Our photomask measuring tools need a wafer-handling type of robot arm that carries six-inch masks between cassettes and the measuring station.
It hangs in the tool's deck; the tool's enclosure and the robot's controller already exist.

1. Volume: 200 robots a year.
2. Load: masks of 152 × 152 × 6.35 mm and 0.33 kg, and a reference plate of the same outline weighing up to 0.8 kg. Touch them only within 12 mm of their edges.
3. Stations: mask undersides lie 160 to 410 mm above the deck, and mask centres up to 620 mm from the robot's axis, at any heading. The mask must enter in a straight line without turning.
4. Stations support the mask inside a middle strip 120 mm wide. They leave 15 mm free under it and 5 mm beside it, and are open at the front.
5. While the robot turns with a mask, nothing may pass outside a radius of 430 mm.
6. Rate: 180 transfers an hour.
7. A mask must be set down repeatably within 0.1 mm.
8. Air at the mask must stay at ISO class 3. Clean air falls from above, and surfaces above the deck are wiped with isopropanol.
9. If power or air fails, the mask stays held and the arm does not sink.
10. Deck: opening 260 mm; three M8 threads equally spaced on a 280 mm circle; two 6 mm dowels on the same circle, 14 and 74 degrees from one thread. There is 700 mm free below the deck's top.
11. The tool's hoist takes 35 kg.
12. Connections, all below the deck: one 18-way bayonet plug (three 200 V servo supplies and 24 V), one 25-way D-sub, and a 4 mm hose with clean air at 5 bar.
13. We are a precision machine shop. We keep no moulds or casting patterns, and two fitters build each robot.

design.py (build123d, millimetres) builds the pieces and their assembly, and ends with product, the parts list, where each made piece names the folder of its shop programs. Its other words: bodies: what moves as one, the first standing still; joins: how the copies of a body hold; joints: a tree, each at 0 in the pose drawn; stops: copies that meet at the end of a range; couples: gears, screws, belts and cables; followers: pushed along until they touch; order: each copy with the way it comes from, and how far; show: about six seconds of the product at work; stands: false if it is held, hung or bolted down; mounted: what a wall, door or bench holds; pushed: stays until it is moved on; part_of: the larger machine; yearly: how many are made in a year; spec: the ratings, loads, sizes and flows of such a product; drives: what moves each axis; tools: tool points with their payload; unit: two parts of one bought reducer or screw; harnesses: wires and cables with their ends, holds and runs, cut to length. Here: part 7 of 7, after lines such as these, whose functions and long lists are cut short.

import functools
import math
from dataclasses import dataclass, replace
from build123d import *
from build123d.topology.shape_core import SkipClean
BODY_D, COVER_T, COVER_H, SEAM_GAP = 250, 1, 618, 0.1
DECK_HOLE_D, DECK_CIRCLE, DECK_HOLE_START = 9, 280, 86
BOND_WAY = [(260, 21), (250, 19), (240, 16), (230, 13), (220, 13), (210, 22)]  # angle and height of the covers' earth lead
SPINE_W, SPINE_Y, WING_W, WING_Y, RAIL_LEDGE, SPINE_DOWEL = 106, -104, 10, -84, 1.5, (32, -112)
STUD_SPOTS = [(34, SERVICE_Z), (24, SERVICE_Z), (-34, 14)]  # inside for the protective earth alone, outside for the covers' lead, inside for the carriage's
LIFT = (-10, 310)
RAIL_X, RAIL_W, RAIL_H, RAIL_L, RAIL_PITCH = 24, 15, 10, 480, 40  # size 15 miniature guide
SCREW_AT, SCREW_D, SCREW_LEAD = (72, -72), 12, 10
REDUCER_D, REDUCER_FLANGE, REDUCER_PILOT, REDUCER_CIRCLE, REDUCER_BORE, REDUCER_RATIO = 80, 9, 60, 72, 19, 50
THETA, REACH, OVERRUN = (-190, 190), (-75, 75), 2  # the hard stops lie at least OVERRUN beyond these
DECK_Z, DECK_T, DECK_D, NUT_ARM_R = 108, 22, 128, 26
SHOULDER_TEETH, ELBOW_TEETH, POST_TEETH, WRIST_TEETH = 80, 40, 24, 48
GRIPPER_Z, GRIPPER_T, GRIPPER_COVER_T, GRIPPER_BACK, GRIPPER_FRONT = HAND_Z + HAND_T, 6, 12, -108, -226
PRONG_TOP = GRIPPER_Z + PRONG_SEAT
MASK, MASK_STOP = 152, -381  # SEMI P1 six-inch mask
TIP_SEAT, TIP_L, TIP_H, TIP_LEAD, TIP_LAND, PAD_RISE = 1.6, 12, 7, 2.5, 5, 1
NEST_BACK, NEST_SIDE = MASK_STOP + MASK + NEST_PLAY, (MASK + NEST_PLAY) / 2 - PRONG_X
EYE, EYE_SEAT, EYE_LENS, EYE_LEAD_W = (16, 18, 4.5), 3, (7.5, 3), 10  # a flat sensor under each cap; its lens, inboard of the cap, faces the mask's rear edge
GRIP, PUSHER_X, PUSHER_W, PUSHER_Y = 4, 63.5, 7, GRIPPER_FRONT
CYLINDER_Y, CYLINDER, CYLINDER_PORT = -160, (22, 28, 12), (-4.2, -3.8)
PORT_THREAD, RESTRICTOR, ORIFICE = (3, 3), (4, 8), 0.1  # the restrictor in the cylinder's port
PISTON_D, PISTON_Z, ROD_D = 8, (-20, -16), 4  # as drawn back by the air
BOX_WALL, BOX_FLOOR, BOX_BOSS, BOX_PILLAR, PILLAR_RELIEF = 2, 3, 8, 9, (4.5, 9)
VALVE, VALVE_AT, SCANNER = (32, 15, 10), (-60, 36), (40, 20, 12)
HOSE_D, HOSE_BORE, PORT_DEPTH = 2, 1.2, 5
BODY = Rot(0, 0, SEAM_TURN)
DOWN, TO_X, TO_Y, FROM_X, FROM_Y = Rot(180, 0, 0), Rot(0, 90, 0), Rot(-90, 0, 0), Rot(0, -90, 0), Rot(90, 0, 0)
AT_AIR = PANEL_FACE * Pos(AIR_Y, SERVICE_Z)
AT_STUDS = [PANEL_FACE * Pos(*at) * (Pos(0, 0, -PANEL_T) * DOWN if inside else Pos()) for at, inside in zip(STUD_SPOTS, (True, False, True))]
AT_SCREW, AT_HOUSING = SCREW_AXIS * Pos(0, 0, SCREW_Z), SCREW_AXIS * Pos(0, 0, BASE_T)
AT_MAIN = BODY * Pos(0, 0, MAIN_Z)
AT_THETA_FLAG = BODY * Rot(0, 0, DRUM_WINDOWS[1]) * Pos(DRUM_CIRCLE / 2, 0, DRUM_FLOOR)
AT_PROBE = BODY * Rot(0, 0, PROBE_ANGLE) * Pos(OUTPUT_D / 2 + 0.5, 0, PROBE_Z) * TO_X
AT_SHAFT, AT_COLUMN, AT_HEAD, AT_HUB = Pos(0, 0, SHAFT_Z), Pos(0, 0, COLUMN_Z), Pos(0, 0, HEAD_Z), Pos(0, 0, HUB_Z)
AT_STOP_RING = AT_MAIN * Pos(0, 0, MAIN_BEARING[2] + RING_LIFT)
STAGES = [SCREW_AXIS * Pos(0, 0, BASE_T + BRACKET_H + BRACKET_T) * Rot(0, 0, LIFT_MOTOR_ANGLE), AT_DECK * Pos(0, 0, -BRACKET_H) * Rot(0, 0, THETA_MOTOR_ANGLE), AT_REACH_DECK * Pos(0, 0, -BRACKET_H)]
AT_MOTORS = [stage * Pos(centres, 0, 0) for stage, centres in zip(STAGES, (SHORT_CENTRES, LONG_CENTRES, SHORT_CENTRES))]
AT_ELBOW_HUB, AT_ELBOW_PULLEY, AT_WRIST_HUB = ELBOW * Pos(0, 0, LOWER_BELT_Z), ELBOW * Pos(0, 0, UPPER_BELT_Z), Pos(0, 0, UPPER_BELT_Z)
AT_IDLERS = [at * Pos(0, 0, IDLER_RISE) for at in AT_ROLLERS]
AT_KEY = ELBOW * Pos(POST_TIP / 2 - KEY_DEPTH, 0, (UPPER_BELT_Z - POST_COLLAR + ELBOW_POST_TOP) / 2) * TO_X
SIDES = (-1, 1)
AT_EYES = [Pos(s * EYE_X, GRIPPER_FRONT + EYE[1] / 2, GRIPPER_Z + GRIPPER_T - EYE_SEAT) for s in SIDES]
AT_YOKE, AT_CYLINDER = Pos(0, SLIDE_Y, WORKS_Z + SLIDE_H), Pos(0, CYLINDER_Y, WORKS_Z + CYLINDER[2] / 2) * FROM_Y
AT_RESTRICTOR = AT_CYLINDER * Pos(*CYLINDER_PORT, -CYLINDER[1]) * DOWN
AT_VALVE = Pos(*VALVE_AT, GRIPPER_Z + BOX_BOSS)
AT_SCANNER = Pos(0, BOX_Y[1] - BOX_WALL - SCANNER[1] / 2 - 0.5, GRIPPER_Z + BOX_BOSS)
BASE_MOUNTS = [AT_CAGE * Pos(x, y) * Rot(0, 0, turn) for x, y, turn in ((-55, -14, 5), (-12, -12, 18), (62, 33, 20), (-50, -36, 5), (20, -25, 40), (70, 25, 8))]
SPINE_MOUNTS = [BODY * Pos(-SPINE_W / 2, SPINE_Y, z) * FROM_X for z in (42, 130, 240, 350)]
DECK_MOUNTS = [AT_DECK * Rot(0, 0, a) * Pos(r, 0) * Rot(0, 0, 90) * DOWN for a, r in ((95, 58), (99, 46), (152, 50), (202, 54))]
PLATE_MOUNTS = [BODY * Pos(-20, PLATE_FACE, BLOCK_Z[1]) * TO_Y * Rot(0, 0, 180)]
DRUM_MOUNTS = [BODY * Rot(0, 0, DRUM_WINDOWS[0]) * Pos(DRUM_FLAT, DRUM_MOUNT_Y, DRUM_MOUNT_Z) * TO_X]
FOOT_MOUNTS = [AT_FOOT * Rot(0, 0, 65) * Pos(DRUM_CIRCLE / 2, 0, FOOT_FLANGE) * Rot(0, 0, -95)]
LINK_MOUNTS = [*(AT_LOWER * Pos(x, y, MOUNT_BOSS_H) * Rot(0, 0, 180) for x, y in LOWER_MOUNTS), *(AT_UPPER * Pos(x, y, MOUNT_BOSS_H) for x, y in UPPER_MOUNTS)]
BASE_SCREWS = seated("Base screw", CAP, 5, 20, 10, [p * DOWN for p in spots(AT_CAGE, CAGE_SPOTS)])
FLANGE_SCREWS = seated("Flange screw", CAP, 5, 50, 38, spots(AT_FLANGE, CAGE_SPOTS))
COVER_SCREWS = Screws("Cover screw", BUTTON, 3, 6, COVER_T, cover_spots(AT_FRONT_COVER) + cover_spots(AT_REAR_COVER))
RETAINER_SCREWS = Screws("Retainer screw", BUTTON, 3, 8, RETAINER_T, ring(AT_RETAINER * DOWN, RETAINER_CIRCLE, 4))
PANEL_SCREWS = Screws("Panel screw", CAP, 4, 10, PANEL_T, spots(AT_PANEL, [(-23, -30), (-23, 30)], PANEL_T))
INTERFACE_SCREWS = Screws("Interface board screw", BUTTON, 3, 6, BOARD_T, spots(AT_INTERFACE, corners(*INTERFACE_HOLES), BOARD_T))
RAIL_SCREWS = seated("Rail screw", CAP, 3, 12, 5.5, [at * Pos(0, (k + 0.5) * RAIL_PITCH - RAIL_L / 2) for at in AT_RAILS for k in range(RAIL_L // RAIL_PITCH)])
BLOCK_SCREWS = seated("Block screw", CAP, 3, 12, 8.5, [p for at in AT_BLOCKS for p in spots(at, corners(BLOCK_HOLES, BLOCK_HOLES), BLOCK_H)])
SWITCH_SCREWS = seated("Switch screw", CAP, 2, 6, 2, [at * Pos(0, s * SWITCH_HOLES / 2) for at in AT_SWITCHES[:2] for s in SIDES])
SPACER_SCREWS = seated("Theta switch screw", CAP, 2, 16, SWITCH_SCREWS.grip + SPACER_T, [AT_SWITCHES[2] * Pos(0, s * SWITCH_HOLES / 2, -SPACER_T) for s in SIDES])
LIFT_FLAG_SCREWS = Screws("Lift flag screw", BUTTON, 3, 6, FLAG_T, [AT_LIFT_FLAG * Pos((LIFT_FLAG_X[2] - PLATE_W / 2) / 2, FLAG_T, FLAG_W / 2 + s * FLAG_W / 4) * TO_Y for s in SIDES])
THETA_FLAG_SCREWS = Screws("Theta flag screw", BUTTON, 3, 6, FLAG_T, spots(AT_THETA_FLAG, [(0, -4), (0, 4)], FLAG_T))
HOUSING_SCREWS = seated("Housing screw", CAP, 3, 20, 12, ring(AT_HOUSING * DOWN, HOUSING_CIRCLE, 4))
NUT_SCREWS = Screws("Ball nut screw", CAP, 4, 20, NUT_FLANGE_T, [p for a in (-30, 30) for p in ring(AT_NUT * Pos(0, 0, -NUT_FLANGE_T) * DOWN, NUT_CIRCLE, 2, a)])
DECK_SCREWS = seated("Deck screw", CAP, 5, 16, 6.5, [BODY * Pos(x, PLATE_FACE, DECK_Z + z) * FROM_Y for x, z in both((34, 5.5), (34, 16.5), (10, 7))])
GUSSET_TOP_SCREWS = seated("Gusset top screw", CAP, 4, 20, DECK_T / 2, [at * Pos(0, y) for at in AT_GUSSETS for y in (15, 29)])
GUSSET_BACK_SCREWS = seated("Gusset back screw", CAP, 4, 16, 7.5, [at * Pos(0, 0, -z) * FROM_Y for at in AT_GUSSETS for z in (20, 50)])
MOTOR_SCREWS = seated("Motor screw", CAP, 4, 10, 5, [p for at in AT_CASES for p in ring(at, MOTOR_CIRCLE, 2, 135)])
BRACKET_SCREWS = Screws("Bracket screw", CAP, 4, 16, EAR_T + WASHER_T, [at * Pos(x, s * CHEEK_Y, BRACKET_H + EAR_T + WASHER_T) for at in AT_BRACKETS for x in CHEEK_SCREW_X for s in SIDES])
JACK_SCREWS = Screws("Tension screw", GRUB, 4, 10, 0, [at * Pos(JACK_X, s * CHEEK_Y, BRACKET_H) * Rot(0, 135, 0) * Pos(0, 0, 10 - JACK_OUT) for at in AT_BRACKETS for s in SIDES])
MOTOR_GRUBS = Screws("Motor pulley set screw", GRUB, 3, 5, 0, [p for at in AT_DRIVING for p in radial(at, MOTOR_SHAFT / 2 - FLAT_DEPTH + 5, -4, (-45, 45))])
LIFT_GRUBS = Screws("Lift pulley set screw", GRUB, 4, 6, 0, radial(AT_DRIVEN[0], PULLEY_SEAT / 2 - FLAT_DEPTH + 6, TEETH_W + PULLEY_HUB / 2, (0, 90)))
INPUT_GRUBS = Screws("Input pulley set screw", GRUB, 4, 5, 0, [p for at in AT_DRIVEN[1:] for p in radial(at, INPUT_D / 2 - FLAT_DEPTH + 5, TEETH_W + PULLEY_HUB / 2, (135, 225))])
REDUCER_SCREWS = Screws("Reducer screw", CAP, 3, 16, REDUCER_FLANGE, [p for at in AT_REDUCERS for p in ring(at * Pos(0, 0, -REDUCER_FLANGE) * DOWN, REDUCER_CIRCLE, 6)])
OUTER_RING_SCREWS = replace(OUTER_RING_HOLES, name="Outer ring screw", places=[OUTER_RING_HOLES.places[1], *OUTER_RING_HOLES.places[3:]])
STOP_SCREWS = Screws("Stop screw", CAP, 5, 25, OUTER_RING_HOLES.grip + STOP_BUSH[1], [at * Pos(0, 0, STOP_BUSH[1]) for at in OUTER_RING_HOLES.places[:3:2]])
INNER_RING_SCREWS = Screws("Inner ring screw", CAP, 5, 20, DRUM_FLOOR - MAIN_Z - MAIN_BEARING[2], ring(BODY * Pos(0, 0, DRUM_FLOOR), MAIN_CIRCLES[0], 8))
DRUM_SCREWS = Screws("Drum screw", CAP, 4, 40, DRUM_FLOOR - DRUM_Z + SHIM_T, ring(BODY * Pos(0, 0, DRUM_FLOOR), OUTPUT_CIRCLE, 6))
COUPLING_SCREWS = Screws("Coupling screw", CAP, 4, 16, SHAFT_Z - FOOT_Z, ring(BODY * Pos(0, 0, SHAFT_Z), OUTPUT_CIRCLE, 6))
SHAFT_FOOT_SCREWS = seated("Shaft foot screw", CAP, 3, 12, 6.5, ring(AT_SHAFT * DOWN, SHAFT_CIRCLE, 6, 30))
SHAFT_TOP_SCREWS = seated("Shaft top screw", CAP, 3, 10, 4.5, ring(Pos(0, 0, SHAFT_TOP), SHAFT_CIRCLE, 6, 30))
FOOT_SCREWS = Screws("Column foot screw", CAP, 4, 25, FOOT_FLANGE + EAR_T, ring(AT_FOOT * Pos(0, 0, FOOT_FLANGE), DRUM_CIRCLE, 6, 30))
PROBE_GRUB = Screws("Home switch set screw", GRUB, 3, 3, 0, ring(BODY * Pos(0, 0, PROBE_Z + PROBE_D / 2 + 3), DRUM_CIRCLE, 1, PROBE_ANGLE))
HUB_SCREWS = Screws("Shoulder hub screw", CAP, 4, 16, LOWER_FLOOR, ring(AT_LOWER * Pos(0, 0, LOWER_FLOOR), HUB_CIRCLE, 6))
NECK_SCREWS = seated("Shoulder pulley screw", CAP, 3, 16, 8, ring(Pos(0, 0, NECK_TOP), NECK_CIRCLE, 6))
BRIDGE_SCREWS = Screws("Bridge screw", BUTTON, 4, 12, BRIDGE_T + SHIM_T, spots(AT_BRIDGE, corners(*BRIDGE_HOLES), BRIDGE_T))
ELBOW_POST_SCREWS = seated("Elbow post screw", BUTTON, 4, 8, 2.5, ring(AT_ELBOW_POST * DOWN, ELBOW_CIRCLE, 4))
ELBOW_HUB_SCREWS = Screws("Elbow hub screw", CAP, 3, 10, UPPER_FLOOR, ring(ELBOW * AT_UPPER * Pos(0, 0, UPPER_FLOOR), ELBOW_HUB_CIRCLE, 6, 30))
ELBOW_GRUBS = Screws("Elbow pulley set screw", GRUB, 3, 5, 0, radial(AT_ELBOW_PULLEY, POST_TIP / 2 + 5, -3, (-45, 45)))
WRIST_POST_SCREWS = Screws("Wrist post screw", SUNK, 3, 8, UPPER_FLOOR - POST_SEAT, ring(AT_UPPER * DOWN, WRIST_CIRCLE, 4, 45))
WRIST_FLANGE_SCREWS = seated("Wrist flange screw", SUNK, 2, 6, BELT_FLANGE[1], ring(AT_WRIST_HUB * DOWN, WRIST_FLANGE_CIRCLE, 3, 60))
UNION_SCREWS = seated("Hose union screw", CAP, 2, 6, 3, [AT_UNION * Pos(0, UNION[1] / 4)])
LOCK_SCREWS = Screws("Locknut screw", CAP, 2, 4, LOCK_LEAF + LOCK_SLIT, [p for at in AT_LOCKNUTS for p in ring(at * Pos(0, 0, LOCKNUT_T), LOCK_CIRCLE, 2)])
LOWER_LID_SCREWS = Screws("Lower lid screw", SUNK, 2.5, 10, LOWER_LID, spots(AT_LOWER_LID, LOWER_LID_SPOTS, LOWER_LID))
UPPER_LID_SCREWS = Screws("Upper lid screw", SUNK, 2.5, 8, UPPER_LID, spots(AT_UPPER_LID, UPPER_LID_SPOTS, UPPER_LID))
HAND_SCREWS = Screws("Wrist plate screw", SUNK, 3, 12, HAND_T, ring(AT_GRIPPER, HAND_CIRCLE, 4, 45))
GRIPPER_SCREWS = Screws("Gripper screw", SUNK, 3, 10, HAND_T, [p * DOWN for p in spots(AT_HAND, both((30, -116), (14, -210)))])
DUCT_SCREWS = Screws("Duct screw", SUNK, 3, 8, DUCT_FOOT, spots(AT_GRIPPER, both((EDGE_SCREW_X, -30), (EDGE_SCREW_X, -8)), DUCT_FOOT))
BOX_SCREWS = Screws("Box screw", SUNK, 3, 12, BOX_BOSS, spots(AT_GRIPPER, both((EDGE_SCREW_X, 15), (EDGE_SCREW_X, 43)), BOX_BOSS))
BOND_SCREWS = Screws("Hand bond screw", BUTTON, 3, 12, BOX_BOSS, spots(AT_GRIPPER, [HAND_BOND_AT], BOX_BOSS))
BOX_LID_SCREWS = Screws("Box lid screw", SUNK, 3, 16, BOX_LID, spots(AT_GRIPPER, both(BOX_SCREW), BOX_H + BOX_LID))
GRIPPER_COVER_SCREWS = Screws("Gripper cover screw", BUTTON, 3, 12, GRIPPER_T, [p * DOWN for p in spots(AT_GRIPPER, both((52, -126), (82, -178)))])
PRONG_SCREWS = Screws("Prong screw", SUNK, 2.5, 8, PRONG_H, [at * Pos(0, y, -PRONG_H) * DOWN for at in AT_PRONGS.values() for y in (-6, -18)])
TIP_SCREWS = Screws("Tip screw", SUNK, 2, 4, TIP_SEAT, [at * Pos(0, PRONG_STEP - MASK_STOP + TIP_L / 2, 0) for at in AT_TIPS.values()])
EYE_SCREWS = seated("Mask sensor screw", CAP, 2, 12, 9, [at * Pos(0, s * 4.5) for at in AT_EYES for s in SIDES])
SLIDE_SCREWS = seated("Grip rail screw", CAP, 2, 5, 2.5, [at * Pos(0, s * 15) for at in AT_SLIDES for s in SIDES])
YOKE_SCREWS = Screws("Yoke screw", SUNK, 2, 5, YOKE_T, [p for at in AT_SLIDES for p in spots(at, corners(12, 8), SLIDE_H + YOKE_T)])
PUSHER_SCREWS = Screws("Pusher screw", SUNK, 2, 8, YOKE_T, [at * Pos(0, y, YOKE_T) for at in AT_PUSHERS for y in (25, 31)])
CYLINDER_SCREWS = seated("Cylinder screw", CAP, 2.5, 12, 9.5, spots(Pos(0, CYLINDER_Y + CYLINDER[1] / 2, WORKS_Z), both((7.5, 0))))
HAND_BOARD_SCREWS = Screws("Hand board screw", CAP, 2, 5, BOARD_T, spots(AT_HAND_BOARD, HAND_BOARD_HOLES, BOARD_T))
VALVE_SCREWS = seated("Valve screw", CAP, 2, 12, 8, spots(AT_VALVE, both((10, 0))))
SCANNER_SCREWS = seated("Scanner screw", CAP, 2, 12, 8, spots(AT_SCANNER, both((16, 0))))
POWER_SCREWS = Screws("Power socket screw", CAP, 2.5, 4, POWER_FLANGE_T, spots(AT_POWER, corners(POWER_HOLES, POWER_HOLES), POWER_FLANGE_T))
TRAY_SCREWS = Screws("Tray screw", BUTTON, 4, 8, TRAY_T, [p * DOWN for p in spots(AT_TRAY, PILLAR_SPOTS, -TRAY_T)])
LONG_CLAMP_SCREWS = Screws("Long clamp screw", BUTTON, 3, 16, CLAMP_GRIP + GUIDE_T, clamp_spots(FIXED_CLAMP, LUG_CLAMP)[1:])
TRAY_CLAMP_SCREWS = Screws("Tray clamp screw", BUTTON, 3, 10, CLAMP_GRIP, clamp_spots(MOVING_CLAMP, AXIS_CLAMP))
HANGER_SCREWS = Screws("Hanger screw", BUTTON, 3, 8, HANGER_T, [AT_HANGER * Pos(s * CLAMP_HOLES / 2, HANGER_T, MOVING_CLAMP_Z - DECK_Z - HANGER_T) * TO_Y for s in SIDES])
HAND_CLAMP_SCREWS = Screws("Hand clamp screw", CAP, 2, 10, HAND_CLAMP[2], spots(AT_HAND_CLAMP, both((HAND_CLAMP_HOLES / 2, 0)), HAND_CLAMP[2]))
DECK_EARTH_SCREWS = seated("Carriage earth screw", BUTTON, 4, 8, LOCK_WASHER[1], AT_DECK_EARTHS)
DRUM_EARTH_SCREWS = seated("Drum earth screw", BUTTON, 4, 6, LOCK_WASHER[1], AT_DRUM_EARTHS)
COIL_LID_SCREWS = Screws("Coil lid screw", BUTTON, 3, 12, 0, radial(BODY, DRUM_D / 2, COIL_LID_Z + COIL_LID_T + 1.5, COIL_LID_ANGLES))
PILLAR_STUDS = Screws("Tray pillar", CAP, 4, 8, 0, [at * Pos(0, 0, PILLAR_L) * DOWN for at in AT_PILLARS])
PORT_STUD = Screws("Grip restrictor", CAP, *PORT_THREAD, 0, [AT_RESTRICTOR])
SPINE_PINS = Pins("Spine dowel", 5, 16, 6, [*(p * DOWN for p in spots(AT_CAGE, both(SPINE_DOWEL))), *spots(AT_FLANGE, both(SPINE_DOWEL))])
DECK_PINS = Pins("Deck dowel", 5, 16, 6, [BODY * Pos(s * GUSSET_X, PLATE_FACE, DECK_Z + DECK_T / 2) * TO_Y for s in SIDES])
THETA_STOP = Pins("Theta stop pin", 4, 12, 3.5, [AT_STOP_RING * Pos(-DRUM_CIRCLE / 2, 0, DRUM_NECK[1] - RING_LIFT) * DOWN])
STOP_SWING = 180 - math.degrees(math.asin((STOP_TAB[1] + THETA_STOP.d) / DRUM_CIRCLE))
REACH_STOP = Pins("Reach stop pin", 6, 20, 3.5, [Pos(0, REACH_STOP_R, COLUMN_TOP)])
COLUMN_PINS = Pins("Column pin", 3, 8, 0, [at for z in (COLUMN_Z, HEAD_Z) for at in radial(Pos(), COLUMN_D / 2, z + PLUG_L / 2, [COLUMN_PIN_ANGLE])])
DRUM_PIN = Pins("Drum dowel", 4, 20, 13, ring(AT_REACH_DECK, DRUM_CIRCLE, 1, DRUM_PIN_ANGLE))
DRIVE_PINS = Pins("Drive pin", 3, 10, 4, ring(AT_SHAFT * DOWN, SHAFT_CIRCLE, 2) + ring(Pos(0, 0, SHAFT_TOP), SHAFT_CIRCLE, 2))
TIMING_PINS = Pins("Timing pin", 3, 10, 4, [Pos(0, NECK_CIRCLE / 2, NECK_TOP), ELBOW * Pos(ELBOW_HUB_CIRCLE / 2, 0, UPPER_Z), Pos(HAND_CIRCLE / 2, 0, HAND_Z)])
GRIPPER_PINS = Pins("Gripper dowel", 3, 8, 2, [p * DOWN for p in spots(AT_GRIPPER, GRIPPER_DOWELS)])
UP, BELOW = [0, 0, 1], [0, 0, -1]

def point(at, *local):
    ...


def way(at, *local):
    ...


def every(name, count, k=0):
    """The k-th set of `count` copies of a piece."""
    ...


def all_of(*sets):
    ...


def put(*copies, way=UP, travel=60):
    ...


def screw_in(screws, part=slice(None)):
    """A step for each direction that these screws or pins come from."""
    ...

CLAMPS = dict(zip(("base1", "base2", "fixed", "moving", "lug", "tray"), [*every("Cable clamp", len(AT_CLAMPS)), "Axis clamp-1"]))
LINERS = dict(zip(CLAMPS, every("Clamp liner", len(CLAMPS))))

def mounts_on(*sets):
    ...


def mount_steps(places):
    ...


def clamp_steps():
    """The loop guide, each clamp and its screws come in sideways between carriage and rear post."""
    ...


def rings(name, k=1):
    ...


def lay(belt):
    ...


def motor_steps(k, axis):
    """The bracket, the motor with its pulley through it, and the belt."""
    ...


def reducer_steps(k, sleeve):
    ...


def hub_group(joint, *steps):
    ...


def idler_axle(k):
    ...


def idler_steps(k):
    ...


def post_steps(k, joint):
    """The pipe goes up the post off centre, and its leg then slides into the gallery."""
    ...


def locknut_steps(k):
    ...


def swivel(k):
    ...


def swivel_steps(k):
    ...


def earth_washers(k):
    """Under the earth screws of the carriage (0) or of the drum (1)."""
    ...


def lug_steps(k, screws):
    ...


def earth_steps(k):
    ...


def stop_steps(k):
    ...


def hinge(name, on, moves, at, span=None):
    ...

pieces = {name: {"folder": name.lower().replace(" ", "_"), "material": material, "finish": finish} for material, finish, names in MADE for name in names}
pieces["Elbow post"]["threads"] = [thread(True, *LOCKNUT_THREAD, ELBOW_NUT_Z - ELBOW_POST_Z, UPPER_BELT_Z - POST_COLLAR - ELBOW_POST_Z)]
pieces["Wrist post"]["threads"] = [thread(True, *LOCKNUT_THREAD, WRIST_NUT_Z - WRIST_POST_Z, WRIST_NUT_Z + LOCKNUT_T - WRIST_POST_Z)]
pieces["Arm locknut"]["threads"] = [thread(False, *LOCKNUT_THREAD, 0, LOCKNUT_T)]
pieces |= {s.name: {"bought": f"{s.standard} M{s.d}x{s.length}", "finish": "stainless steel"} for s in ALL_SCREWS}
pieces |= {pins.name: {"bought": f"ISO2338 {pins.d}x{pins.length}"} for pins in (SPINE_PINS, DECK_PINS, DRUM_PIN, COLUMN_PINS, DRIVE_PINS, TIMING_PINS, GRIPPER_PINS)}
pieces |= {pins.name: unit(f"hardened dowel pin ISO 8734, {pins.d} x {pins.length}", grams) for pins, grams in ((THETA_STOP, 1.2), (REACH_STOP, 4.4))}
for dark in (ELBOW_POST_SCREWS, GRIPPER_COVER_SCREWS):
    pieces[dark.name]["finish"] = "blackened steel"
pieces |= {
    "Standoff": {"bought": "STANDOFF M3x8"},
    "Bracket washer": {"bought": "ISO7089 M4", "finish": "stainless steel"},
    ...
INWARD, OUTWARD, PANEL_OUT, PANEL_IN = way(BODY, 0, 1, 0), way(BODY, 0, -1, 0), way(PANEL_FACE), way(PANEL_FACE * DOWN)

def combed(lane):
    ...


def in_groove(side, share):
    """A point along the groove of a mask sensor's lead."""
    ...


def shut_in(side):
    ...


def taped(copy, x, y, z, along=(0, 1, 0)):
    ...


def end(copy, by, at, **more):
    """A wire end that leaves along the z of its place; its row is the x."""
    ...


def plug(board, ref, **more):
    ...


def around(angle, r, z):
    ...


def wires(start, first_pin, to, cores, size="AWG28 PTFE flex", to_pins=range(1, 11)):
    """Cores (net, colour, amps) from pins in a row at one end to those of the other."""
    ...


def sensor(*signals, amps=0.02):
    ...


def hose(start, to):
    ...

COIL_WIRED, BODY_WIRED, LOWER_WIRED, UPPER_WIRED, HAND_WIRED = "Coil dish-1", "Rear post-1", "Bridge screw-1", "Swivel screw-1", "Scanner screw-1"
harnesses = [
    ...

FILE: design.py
    {"name": "Gripper", "after": HAND_WIRED,
     "ends": {"board": plug("Hand", "J2"), "cylinder": end("Grip cylinder-1", "lead", AT_CYLINDER * Pos(7.5, -2, -CYLINDER[1]) * DOWN, pitch=0.9),
              **{name: end(f"Mask sensor-{k + 1}", "lead", AT_EYES[k] * Pos(0, EYE[1] / 2, EYE[2] / 2) * TO_Y, pitch=0.9) for k, name in enumerate(("left", "right"))}},
     "holds": {**combed("gripper"), "left groove": shut_in(-1), "right groove": shut_in(1)},
     "runs": [["board", 45, [28, 21, 784], "box", 46, "duct1", 58.3, "duct2", 44, "cylinder"],
              ["duct2", 143, [-4, -118, 780], [-25, -126, 777], in_groove(-1, 0.15), "left groove", 26, "left"],
              ["duct2", 135, [9, -122, 777.5], [25, -126, 777], in_groove(1, 0.15), "right groove", 26, "right"]],
     "wires": [*wires("board", 1, "left", sensor("MASK_LEFT")), *wires("board", 4, "right", sensor("MASK_RIGHT")), *wires("board", 7, "cylinder", sensor("GRIP_OPEN", "GRIP_SHUT"))]},
    {"name": "Scanner", "after": HAND_WIRED,
     "ends": {"board": plug("Hand", "J3"), "scanner": end("Slot scanner-1", "lead", AT_SCANNER * Pos(SCANNER[0] / 2, 0, 9.5) * TO_X * Rot(0, 0, 90), pitch=0.9)},
     "runs": [["board", 48, [45, 41, 794], "scanner"]], "wires": wires("board", 1, "scanner", sensor("SCAN", amps=0.04))},
    {"name": "Valve", "after": HAND_WIRED,
     "ends": {"board": plug("Hand", "J4"), "coil": end("Grip valve-1", "lead", AT_VALVE * Pos(VALVE[0] / 2, -3, 8) * TO_X * Rot(0, 0, 90), pitch=0.9)},
     "holds": {"top": taped("Slot scanner-1", 0, 30.5, GRIPPER_Z + BOX_BOSS + SCANNER[2] + 0.8, [1, 0, 0])},
     "runs": [{"via": ["board", 77, [60, 29, 794.5], "top", 46, "coil"], "cover": "twisted"}], "wires": wires("board", 1, "coil", [("+24V", "red", 0.02), ("COIL", "black", 0.02)])},
    {"name": "Grip air", "after": HAND_WIRED,
     "ends": {"valve": end("Grip valve-1", "fitting", AT_VALVE * Pos(-4, -VALVE[1] / 2, 5) * FROM_Y), "cylinder": end("Grip restrictor-1", "fitting", AT_RESTRICTOR * Pos(0, 0, RESTRICTOR[1]))},
     "holds": combed("hose"),
     "runs": [["valve", 77, [-52, 13, 786], [-30, 19, 784], [-17, 23, 779], "box", 46, "duct1", 58.3, "duct2", 35.5, "cylinder"]], "cables": [hose("valve", "cylinder")]},
    {"name": "Cover bond",
     "ends": {"cover": end("Cover screw-1", "ring M3", COVER_SCREWS.places[0] * Rot(0, 0, 215) * TO_X * Rot(0, 0, 180)), "stud": end("Earth stud-2", "ring M4", AT_STUDS[1] * FROM_Y * Rot(0, 0, 90))},
     "runs": [{"via": ["cover", 157, *(around(a, BODY_D / 2 + 2, z) for a, z in BOND_WAY), "stud"], "dressed": True}],
     "wires": [["CHASSIS", "cover.1", "stud.1", "0.75 mm2 black"]]},
]

product = {
    "name": "Wafer and photomask handling robot",
    "yearly": 200,
    "part_of": "photomask measuring tool",
    "stands": False,
    "mounted": ["Mounting flange-1"],
    "pieces": pieces,
    "bodies": {
        "frame": ["Base plate-1"],
        "lift screw": ["Ball screw-1", "Lift pulley-1", "Screw locknut-1", "Top bearing inner-1", *every("Thrust bearing inner", 2), *all_of(LIFT_GRUBS)],
        **{f"{axis.lower()} rotor": [f"{axis} motor shaft-1", f"Motor pulley-{k + 1}", *every(MOTOR_GRUBS.name, 2, k)] for k, axis in enumerate(("Lift", "Theta", "Reach"))},
        **{f"{axis} input": [f"Reducer input-{k + 1}", f"Input pulley-{k + 1}", *every(INPUT_GRUBS.name, 2, k)] for k, axis in enumerate(("theta", "reach"))},
        "carriage": ["Carriage plate-1", "Carriage deck-1", *every("Lift block", 4), "Ball nut-1", "Stop peg-1", "Lift flag-1", "Optical switch-3", "Switch spacer-1", "Reducer case-1", "Main bearing outer-1",
                     "Motor bracket-2", "Theta motor case-1", "Theta belt-1", *all_of(BLOCK_SCREWS, DECK_SCREWS, NUT_SCREWS, LIFT_FLAG_SCREWS, OUTER_RING_SCREWS, STOP_SCREWS), *every("Stop bush", 2),
                     *every("Carriage gusset", 2), *all_of(GUSSET_TOP_SCREWS, GUSSET_BACK_SCREWS, DECK_PINS),
                     "Cable tray-1", "Loop hanger-1", *(copies[name] for copies in (CLAMPS, LINERS) for name in ("moving", "lug", "tray")), *mounts_on(DECK_MOUNTS, PLATE_MOUNTS),
                     "Coil dish-1", "Plug plate-1", "Bulkhead union-1", "Bulkhead nut-1", *earth_washers(0), *all_of(DECK_EARTH_SCREWS),
                     *all_of(PILLAR_STUDS, TRAY_SCREWS, TRAY_CLAMP_SCREWS, HANGER_SCREWS), *all_of(LONG_CLAMP_SCREWS)[1:],
                     *all_of(SPACER_SCREWS), *every(REDUCER_SCREWS.name, 6), *every(MOTOR_SCREWS.name, 2, 1), *every(BRACKET_SCREWS.name, 4, 1), *every("Bracket washer", 4, 1), *every(JACK_SCREWS.name, 2, 1)],
        "column": ["Theta drum-1", "Drum shim-1", "Theta flag-1", "Reducer output-1", "Main bearing inner-1", "Reach deck-1", "Reducer case-2", "Motor bracket-3", "Reach motor case-1", "Reach belt-1",
                   "Column foot-1", "Reach home switch-1", *all_of(PROBE_GRUB), "Column-1", "Column head-1", *every("Shoulder bearing inner", 2), "Shoulder spacer-1", "Shoulder pulley-1", "Timing pin-1",
                   "Theta sleeve-1", "Stop ring bush-1", "Coil lid-1", *mounts_on(DRUM_MOUNTS, FOOT_MOUNTS), *earth_washers(1),
                   *all_of(DRUM_PIN, DRUM_EARTH_SCREWS, COIL_LID_SCREWS, THETA_STOP, REACH_STOP, COLUMN_PINS, INNER_RING_SCREWS, DRUM_SCREWS, THETA_FLAG_SCREWS, FOOT_SCREWS, NECK_SCREWS),
                   *every(REDUCER_SCREWS.name, 6, 1), *every(MOTOR_SCREWS.name, 2, 2), *every(BRACKET_SCREWS.name, 4, 2), *every("Bracket washer", 4, 2), *every(JACK_SCREWS.name, 2, 2)],
        "lower link": ["Lower link-1", "Lower lid-1", "Reducer output-2", "Shaft coupling-1", "Inner shaft-1", "Drive bridge-1", *every("Bridge shim", 2), "Shoulder hub-1",
                       *every("Shoulder bearing outer", 2), "Elbow post-1", *every("Elbow bearing inner", 2), "Elbow spacer-1", "Arm locknut-1", "Elbow pulley-1", "Elbow key-1", "Lower belt-1", *idler_axle(0),
                       "Harness sleeve-1", "Bell mouth-1", "Bridge bush-1", "Elbow bush-1", "Post bush-1", "Hose union-1", "Elbow pipe-1", "Hose barb-1", *mounts_on(LINK_MOUNTS[:1]), *every(LOCK_SCREWS.name, 2),
                       *all_of(DRIVE_PINS, COUPLING_SCREWS, SHAFT_FOOT_SCREWS, SHAFT_TOP_SCREWS, BRIDGE_SCREWS, HUB_SCREWS, ELBOW_POST_SCREWS, ELBOW_GRUBS, UNION_SCREWS, LOWER_LID_SCREWS)],
        "upper link": ["Upper link-1", "Upper lid-1", "Belt cover-1", "Elbow hub-1", *every("Elbow bearing outer", 2), "Wrist post-1", *every("Wrist bearing inner", 2), "Wrist spacer-1", "Arm locknut-2", "Upper belt-1",
                       "Timing pin-2", "Post bush-2", "Post bush-3", *idler_axle(1), *idler_axle(2), *mounts_on(LINK_MOUNTS[1:]), *all_of(ELBOW_HUB_SCREWS, WRIST_POST_SCREWS, UPPER_LID_SCREWS),
                       "Wrist pipe-1", "Hose barb-2", *swivel(0), *every(LOCK_SCREWS.name, 2, 1)],
        "stop ring": ["Stop ring-1"],
        "lower idler": ["Idler outer-1", "Idler roller-1"],
        "upper idler": ["Idler outer-2", "Idler roller-2"],
        "wrist idler": ["Idler outer-3", "Idler roller-3"],
        "hand": ["Wrist plate-1", "Wrist hub-1", "Wrist flange-1", *every("Wrist bearing outer", 2), "Gripper base-1", "Gripper cover-1", *(f"{side} {part}-1" for side in ("Left", "Right") for part in ("prong", "tip", "pad")),
                 *every("Mask sensor", 2), *every("Sensor cap", 2), *every("Grip rail", 2), "Grip cylinder-1", "Grip restrictor-1",
                 "Harness duct-1", "Sensor box-1", "Box lid-1", "Hand board-1", "Grip valve-1", "Slot scanner-1", "Hand clamp-1", *every("Hand liner", 3), "Timing pin-3", *swivel(1),
                 *all_of(GRIPPER_PINS, HAND_SCREWS, GRIPPER_SCREWS, DUCT_SCREWS, BOX_SCREWS, BOX_LID_SCREWS, GRIPPER_COVER_SCREWS, PRONG_SCREWS, TIP_SCREWS, EYE_SCREWS, SLIDE_SCREWS,
                         CYLINDER_SCREWS, HAND_BOARD_SCREWS, VALVE_SCREWS, SCANNER_SCREWS, HAND_CLAMP_SCREWS, WRIST_FLANGE_SCREWS, BOND_SCREWS)],
        "pusher": ["Pusher yoke-1", *every("Pusher", 2), *every("Grip block", 2), "Grip piston-1", *all_of(YOKE_SCREWS, PUSHER_SCREWS)],
    },

    "joins": [
        ["Column-1", "Column foot-1", "press"], ["Column head-1", "Column-1", "press"], ["Stop peg-1", "Carriage plate-1", "press"],
        ["Left pad-1", "Left prong-1", "press"], ["Right pad-1", "Right prong-1", "press"],
        *([pin, seat, "press"] for pins, seat in ((SPINE_PINS, "Spine-1"), (DECK_PINS, "Carriage plate-1"), (DRIVE_PINS, "Inner shaft-1"), (GRIPPER_PINS, "Gripper base-1")) for pin in all_of(pins)),
        *([pin, seat, "press"] for pin, seat in zip(all_of(THETA_STOP, REACH_STOP, TIMING_PINS), ("Theta drum-1", "Column head-1", "Column head-1", "Elbow hub-1", "Wrist hub-1"))),
        ["Column pin-1", "Column foot-1", "press"], ["Column pin-2", "Column head-1", "press"],
        *([f"{joint} bearing inner-{k}", seat, "press"] for joint, seat in (("Shoulder", "Column head-1"), ("Elbow", "Elbow post-1"), ("Wrist", "Wrist post-1")) for k in (1, 2)),
        *([copy, "Connector panel-1", "press"] for copy in (*every("Standoff", 4), *every("Earth stud", len(STUD_SPOTS)))),
        ["Signal socket-1", "Interface board-1", "solder"], ["Theta sleeve-1", "Reducer output-1", "press"], ["Harness sleeve-1", "Reducer output-2", "press"],
        ["Bell mouth-1", "Harness sleeve-1", "press"], ["Clinch nut-1", "Loop guide-1", "press"],
        ["Bridge bush-1", "Drive bridge-1", "press"], ["Elbow bush-1", "Elbow pulley-1", "press"], ["Post bush-1", "Elbow post-1", "press"],
        ["Post bush-2", "Wrist post-1", "press"], ["Post bush-3", "Wrist post-1", "press"],
        ["Top bearing inner-1", "Ball screw-1", "press"], *([f"{name}-1", "Theta drum-1", "press"] for name in ("Stop ring bush", "Drum dowel")), ["Elbow key-1", "Elbow post-1", "press"],
        ["Coil dish-1", "Cable tray-1", "press"], *([f"Idler roller-{k}", f"Idler outer-{k}", "press"] for k in (1, 2, 3)), *([f"Swivel bush-{k}", f"Swivel head-{k}", "press"] for k in (1, 2)),
        ["Elbow pipe-1", "Elbow post-1", "glue"], ["Wrist pipe-1", "Wrist post-1", "glue"],
        *([copy, f"{seat}-1", "glue"] for copy, seat in zip(LINERS.values(), ("Base plate", "Base plate", "Loop guide", "Loop hanger", "Loop hanger", "Cable tray"))),
        *([copy, f"{seat}-1", "glue"] for copy, seat in zip(every("Hand liner", 3), ("Sensor box", "Wrist plate", "Wrist plate"))),
        *([f"{joint} bearing outer-{k}", f"{joint} hub-1", "press"] for joint in ("Shoulder", "Elbow", "Wrist") for k in (1, 2)),
    ],
    "joints": [
        {"name": "lift", "type": "slide", "on": "frame", "moves": "carriage", "at": point(BODY, 0, SPINE_Y + RAIL_H, DECK_Z), "axis": UP, "range": list(LIFT)},
        hinge("theta", "carriage", "column", AT_MAIN, THETA),
        hinge("reach", "column", "lower link", AT_HUB, REACH),
        hinge("elbow", "lower link", "upper link", AT_ELBOW_HUB, [2 * a for a in REACH]),
        hinge("wrist", "upper link", "hand", AT_WRIST_HUB, REACH),
        {"name": "grip", "type": "slide", "on": "hand", "moves": "pusher", "at": point(AT_YOKE), "axis": [0, -1, 0], "range": [0, GRIP]},
        hinge("lift screw", "frame", "lift screw", AT_HOUSING),
        hinge("lift rotor", "frame", "lift rotor", AT_MOTORS[0]),
        hinge("theta input", "carriage", "theta input", STAGES[1]),
        hinge("theta rotor", "carriage", "theta rotor", AT_MOTORS[1]),
        hinge("reach input", "column", "reach input", STAGES[2]),
        hinge("reach rotor", "column", "reach rotor", AT_MOTORS[2]),
        hinge("lower idler", "lower link", "lower idler", AT_IDLERS[0]),
        hinge("upper idler", "upper link", "upper idler", AT_IDLERS[1]),
        hinge("wrist idler", "upper link", "wrist idler", AT_IDLERS[2]),
        hinge("stop ring", "column", "stop ring", AT_STOP_RING, (-STOP_SWING, STOP_SWING)),
    ],
    "stops": [
        *({"joint": "lift", "at": at, "between": ["Stop peg-1", f"Bumper-{k + 1}"]} for k, at in enumerate(LIFT)),
        *({"joint": "grip", "at": at, "between": ["Grip piston-1", "Grip cylinder-1"]} for at in (0, GRIP)),
        *({"joint": "reach", "at": at + s * OVERRUN, "between": ["Shoulder hub-1", "Reach stop pin-1"]} for s, at in zip(SIDES, REACH)),
        *({"joint": "stop ring", "at": s * STOP_SWING, "between": ["Stop ring-1", "Theta stop pin-1"]} for s in SIDES),
    ],
    "followers": [{"joint": "stop ring", "between": ["Stop ring-1", *all_of(STOP_SCREWS)], "pushed": True}],
    "couples": [
        {"follows": "lift screw", "drive": "lift", "ratio": -360 / SCREW_LEAD, "between": ["Ball screw-1", "Ball nut-1"], "unit": True},
        {"follows": "lift rotor", "drive": "lift screw", "between": ["Motor pulley-1", "Lift pulley-1"], "belt": "Lift belt-1"},
        {"follows": "theta input", "drive": "theta", "ratio": -REDUCER_RATIO, "between": ["Reducer input-1", "Reducer output-1"], "unit": True},
        {"follows": "theta rotor", "drive": "theta input", "between": ["Motor pulley-2", "Input pulley-1"], "belt": "Theta belt-1"},
        {"follows": "reach input", "drive": "reach", "ratio": -REDUCER_RATIO, "between": ["Reducer input-2", "Reducer output-2"], "unit": True},
        {"follows": "reach rotor", "drive": "reach input", "between": ["Motor pulley-3", "Input pulley-2"], "belt": "Reach belt-1"},
        # Each link swings round a pulley that stands still under it, so the next joint turns the other way.
        {"follows": "elbow", "drive": "reach", "ratio": -SHOULDER_TEETH / ELBOW_TEETH, "between": ["Elbow hub-1", "Shoulder pulley-1"], "belt": "Lower belt-1"},
        {"follows": "wrist", "drive": "elbow", "ratio": -POST_TEETH / WRIST_TEETH, "between": ["Wrist hub-1", "Elbow pulley-1"], "belt": "Upper belt-1"},
        {"follows": "lower idler", "drive": "elbow", "between": ["Idler roller-1", "Elbow hub-1"], "belt": "Lower belt-1", "crossed": True},
        {"follows": "upper idler", "drive": "wrist", "between": ["Idler roller-2", "Wrist hub-1"], "belt": "Upper belt-1", "crossed": True},
        {"follows": "wrist idler", "drive": "wrist", "between": ["Idler roller-3", "Wrist hub-1"], "belt": "Upper belt-1", "crossed": True},
    ],
    # Lift: 0.32 N m x 40/24 on a 10 mm lead at 85%. Theta and reach: the reducer's ratings, under the motor's 0.32 x 40/24 x 50 at 70%; the controller halves theta's peak to spare the upper belt. Grip: the cylinder's spring.
    "drives": [
        {"joint": "lift", "by": ["Lift motor case-1", "Lift motor shaft-1"], "rated": 280, "peak": 840, "speed": 300, "brake": True},
        {"joint": "theta", "by": ["Theta motor case-1", "Theta motor shaft-1"], "rated": 16, "peak": 17, "speed": 360, "brake": False},
        {"joint": "reach", "by": ["Reach motor case-1", "Reach motor shaft-1"], "rated": 16, "peak": 34, "speed": 180, "brake": False},
        {"joint": "grip", "by": ["Grip cylinder-1", "Grip piston-1"], "rated": 4, "peak": 6, "speed": 40, "brake": False},
    ],
    "tools": [{"on": "Gripper base-1", "at": [0, MASK_STOP + MASK / 2, PRONG_TOP + PAD_RISE], "payload_kg": 1}],
    # Supplies, all from the controller, which stands apart. The host's stop button and interlocks cut the amplifiers and drop the brake.
    #   Power socket: three servo amplifiers, 200 V three-phase 0.8 A each, and 24 V 0.3 A for the lift brake. Lift motor and brake: harness Power inlet.
    #     Theta motor: on by Power loop. Reach motor: on again by Coil.
    #     From the panel's earth stud, frame, loop guide and both covers are earthed by their screws, whose threads and countersinks are masked.
    #     A 0.75 mm2 earth wire in the same harnesses bonds the carriage deck and the drum, 0.07 ohm in all. The seats of its lugs are masked,
    #     and so are the faces by which drum, reach deck and column foot pass the earth to the column.
    #   Signal socket: 24 V 0.3 A through the interface board's 0.5 A fuse; the board makes 5 V 0.25 A for the encoders, each with a screened serial pair.
    #     Lift encoder: harness Lift encoder. Both lift switches: Lift switches. Theta encoder and home switch: Feedback loop; those of the reach: on by Coil.
    #     Hand board and the hand's earth: Hand loop, Column, then Arm. From there both mask sensors and both cylinder switches: Gripper; the slot scanner: Scanner; the grip valve: Valve.
    #   Air union: clean dry air, 5 bar, by the hoses in Hand loop, Column and Arm, the swivels of elbow and wrist and Valve air to the grip valve, and by Grip air to the cylinder.
    "harnesses": harnesses,
    "order": [
        put("Base plate-1"), {"group": "Spine", "steps": [put("Spine-1"), *screw_in(SPINE_PINS)]},
        put("@Spine"), *screw_in(BASE_SCREWS, slice(4)), *mount_steps(BASE_MOUNTS), *mount_steps(SPINE_MOUNTS),
        put(*every("Lift rail", 2), way=INWARD), *screw_in(RAIL_SCREWS), put(*every("Lift block", 4), travel=580),
        *stop_steps(0),
        {"group": "Ball screw", "steps": [
            put("Ball screw-1", "Ball nut-1"), put("Lift pulley-1", way=BELOW), *screw_in(LIFT_GRUBS),
            {"group": "Thrust", "steps": [put("Thrust housing-1"), put(*rings("Thrust bearing", 2), way=BELOW), put(*rings("Thrust bearing"), way=BELOW)]},
            put("@Thrust", way=BELOW), put("Screw locknut-1", way=BELOW)]},
        put("@Ball screw", travel=600), *screw_in(HOUSING_SCREWS),
        *motor_steps(0, "Lift"),
        {"group": "Carriage", "steps": [
            put("Carriage deck-1"), *reducer_steps(0, "Theta sleeve-1"), *motor_steps(1, "Theta"),
            put("Carriage plate-1", way=OUTWARD), put(*all_of(DECK_PINS), "Stop peg-1", way=OUTWARD), *screw_in(DECK_SCREWS),
            put(*every("Carriage gusset", 2), way=BELOW), *screw_in(GUSSET_TOP_SCREWS), *screw_in(GUSSET_BACK_SCREWS),
            put("Lift flag-1", way=BELOW), *screw_in(LIFT_FLAG_SCREWS), *mount_steps(DECK_MOUNTS), *mount_steps(PLATE_MOUNTS),
            {"group": "Plug plate", "steps": [put("Plug plate-1"), put("Bulkhead union-1"), put("Bulkhead nut-1", way=BELOW)]},
            *screw_in(PILLAR_STUDS, slice(2)), put("@Plug plate", way=BELOW), *screw_in(PILLAR_STUDS, slice(2, 4)),
            put("Cable tray-1", way=BELOW, travel=130), *screw_in(TRAY_SCREWS), put("Loop hanger-1"), *screw_in(HANGER_SCREWS), *lug_steps(0, DECK_EARTH_SCREWS)]},
        put("@Carriage", travel=600), {"put": all_of(BLOCK_SCREWS), "path": [way(BODY, 0, 47, 0), way(BODY, -180, 0, 0)]}, *screw_in(NUT_SCREWS),
        *stop_steps(1),
        put(*every("Optical switch", 2), travel=30), *screw_in(SWITCH_SCREWS),
        put(*rings("Main bearing"), way=UP, travel=480), *screw_in(OUTER_RING_SCREWS), put(*every("Stop bush", 2)), *screw_in(STOP_SCREWS),
        put("Switch spacer-1", travel=480), put("Optical switch-3", travel=480), {"put": all_of(SPACER_SCREWS), "path": [way(BODY, 0, 35, 0), [0, 0, 480]]},
        {"group": "Drum", "steps": [put("Theta drum-1"), *(put(f"{name}-1", way=BELOW) for name in ("Theta stop pin", "Stop ring", "Stop ring bush")),
                                    put("Theta flag-1", way=way(AT_THETA_FLAG, 1, 0, 0)), *screw_in(THETA_FLAG_SCREWS), *mount_steps(DRUM_MOUNTS), *lug_steps(1, DRUM_EARTH_SCREWS), put("Drum dowel-1")]},
        put("Drum shim-1", travel=480), put("@Drum", travel=480), *screw_in(INNER_RING_SCREWS), *screw_in(DRUM_SCREWS), put("Coil dish-1", travel=140), put("Coil lid-1", travel=140), *screw_in(COIL_LID_SCREWS),
        {"group": "Reach drive", "steps": [
            put("Reach deck-1"), *reducer_steps(1, "Harness sleeve-1"), put("Bell mouth-1", way=BELOW), *motor_steps(2, "Reach"),
            {"group": "Shaft", "steps": [put("Inner shaft-1"), *screw_in(DRIVE_PINS), put("Shaft coupling-1", way=BELOW), *screw_in(SHAFT_FOOT_SCREWS)]},
            put("@Shaft"), *screw_in(COUPLING_SCREWS)]},
        put("@Reach drive", travel=420),
        {"group": "Column", "steps": [put("Column foot-1"), put("Column-1"), put("Column head-1"), *screw_in(COLUMN_PINS), put("Reach stop pin-1", "Timing pin-1"),
                                      put("Reach home switch-1", way=way(AT_PROBE)), *screw_in(PROBE_GRUB), *mount_steps(FOOT_MOUNTS)]},
        put("@Column", travel=480), *screw_in(FOOT_SCREWS),
        {"group": "Panel", "steps": [
            put("Connector panel-1"), put(*every("Standoff", 4), way=PANEL_OUT), put("Air union-1", way=PANEL_OUT), put("Air union nut-1", way=PANEL_IN),
            *earth_steps(0), *earth_steps(1), *earth_steps(2), put("Power socket-1", way=PANEL_OUT), *screw_in(POWER_SCREWS),
            {"group": "Interface", "steps": [put("Interface board-1"), put("Signal socket-1", way=PANEL_OUT)]},
            put("@Interface", way=PANEL_IN), *screw_in(INTERFACE_SCREWS), put(*every("Jack post", 2), way=PANEL_OUT)]},
        put("@Panel", way=PANEL_OUT), *screw_in(PANEL_SCREWS),
        put("Rear post-1", way=INWARD), *screw_in(BASE_SCREWS, slice(4, 6)), put(*rings("Top bearing")),
        {"group": "Flange", "steps": [put("Mounting flange-1"), put("Column seal-1", way=BELOW), put("Seal retainer-1", way=BELOW), *screw_in(RETAINER_SCREWS)]},
        put("@Flange", travel=140), *screw_in(FLANGE_SCREWS),
        hub_group("Shoulder"), put("@Shoulder"), put("Lower link-1"), *screw_in(HUB_SCREWS), put("Shoulder pulley-1"), *screw_in(NECK_SCREWS), *mount_steps(LINK_MOUNTS[:1]),
        put("Hose union-1"), *screw_in(UNION_SCREWS), {"group": "Elbow post", "steps": post_steps(0, "Elbow")},
        put("@Elbow post"), *screw_in(ELBOW_POST_SCREWS), hub_group("Elbow", put("Timing pin-2")), put("@Elbow"), *locknut_steps(0),
        *idler_steps(0), lay("Lower belt-1"), put(*every("Bridge shim", 2)), put("Drive bridge-1"), *screw_in(SHAFT_TOP_SCREWS), put("Bridge bush-1"), *screw_in(BRIDGE_SCREWS),
        *clamp_steps(), put("Lower lid-1"), *screw_in(LOWER_LID_SCREWS),
        {"group": "Upper link", "steps": [*post_steps(1, "Wrist"), put("Post bush-3"), put("Upper link-1", way=BELOW), *screw_in(WRIST_POST_SCREWS), *mount_steps(LINK_MOUNTS[1:])]},
        put("@Upper link"), *screw_in(ELBOW_HUB_SCREWS), put("Elbow key-1", way=way(AT_KEY), travel=6), put("Elbow pulley-1"), *screw_in(ELBOW_GRUBS),
        hub_group("Wrist", put("Timing pin-3"), put("Wrist flange-1", way=BELOW), *screw_in(WRIST_FLANGE_SCREWS)), put("@Wrist"), *locknut_steps(1),
        *idler_steps(1), *idler_steps(2), lay("Upper belt-1"), put("Elbow bush-1"), *swivel_steps(0), put("Upper lid-1"), *screw_in(UPPER_LID_SCREWS, slice(2)),
        {"group": "Hand", "steps": [
            put("Gripper base-1"), put("Left prong-1", "Right prong-1", way=BELOW), *screw_in(PRONG_SCREWS),
            put("Left tip-1", "Right tip-1", "Left pad-1", "Right pad-1"), *screw_in(TIP_SCREWS),
            put("Grip rail-1", "Grip block-1"), put("Grip rail-2", "Grip block-2"), *screw_in(SLIDE_SCREWS),
            {"group": "Yoke", "steps": [put("Pusher yoke-1"), put(*every("Pusher", 2), way=BELOW), *screw_in(PUSHER_SCREWS), put("Grip cylinder-1", "Grip piston-1", way=[0, 1, 0]), *screw_in(PORT_STUD)]},
            put("@Yoke"), *screw_in(YOKE_SCREWS), *screw_in(CYLINDER_SCREWS), put(*every("Mask sensor", 2)), put(*every("Sensor cap", 2)), *screw_in(EYE_SCREWS),
            *screw_in(GRIPPER_PINS), put("Wrist plate-1", way=BELOW), *screw_in(GRIPPER_SCREWS)]},
        put("@Hand"), *screw_in(HAND_SCREWS), *swivel_steps(1), {"group": "Box", "steps": [put("Sensor box-1"), put("Hand liner-1")]},
        put("@Box", way=[0, 1, 0]), put("Hand liner-2", "Hand liner-3"), *screw_in(BOX_SCREWS), *screw_in(BOND_SCREWS),
        put("Hand board-1", "Grip valve-1", "Slot scanner-1"), *screw_in(HAND_BOARD_SCREWS), *screw_in(VALVE_SCREWS), *screw_in(SCANNER_SCREWS),
        put("Hand clamp-1"), *screw_in(HAND_CLAMP_SCREWS), put("Harness duct-1"), *screw_in(DUCT_SCREWS), put("Gripper cover-1"), *screw_in(GRIPPER_COVER_SCREWS), put("Box lid-1"), *screw_in(BOX_LID_SCREWS),
        {"put": ["Belt cover-1"], "path": [[-4, 0, 0], [0, 0, 3], [-70, 0, 0], [0, 0, 40]]}, *screw_in(UPPER_LID_SCREWS, slice(2, 5)),
        put("Front cover-1", way=way(BODY, 1, 0, 0), travel=160), put("Rear cover-1", way=way(BODY, -1, 0, 0), travel=160), *screw_in(COVER_SCREWS),
    ],
    "show": [
        {"move": {"lift": 240, "theta": 50}, "seconds": 1.2},
        {"move": {"reach": 70}, "seconds": 1},
        {"move": {"lift": 250, "grip": 3}, "seconds": 0.4},
        {"move": {"reach": 0}, "seconds": 0.9},
        {"move": {"lift": 60, "theta": -90}, "seconds": 1.2},
        {"move": {"reach": 70}, "seconds": 0.9},
        {"move": {"lift": 50, "grip": 0}, "seconds": 0.4},
        {"move": {"reach": 0}, "seconds": 0.8},
        {"move": {"lift": 0, "theta": 0}, "seconds": 0.8},
    ],
    "spec": {
        "size": [392, 532, 799],  # arm folded, lift at zero
        "grams": 29000,
        "volts": 200, "watts": 300, "bar": 5, "range_c": [15, 30],
        "flows": [{"of": "air", "bar": 5, "in": point(AT_AIR, 0, 0, 6), "out": point(AT_CYLINDER, *CYLINDER_PORT, PISTON_Z[0]), "bore": HOSE_BORE}],
        "mates": [["Right pad-1", "mask nest 152", [0, (MASK_STOP + NEST_BACK) / 2, PRONG_TOP + PAD_RISE], UP], ["Mounting flange-1", f"PCD {DECK_CIRCLE}"]],
    },
}
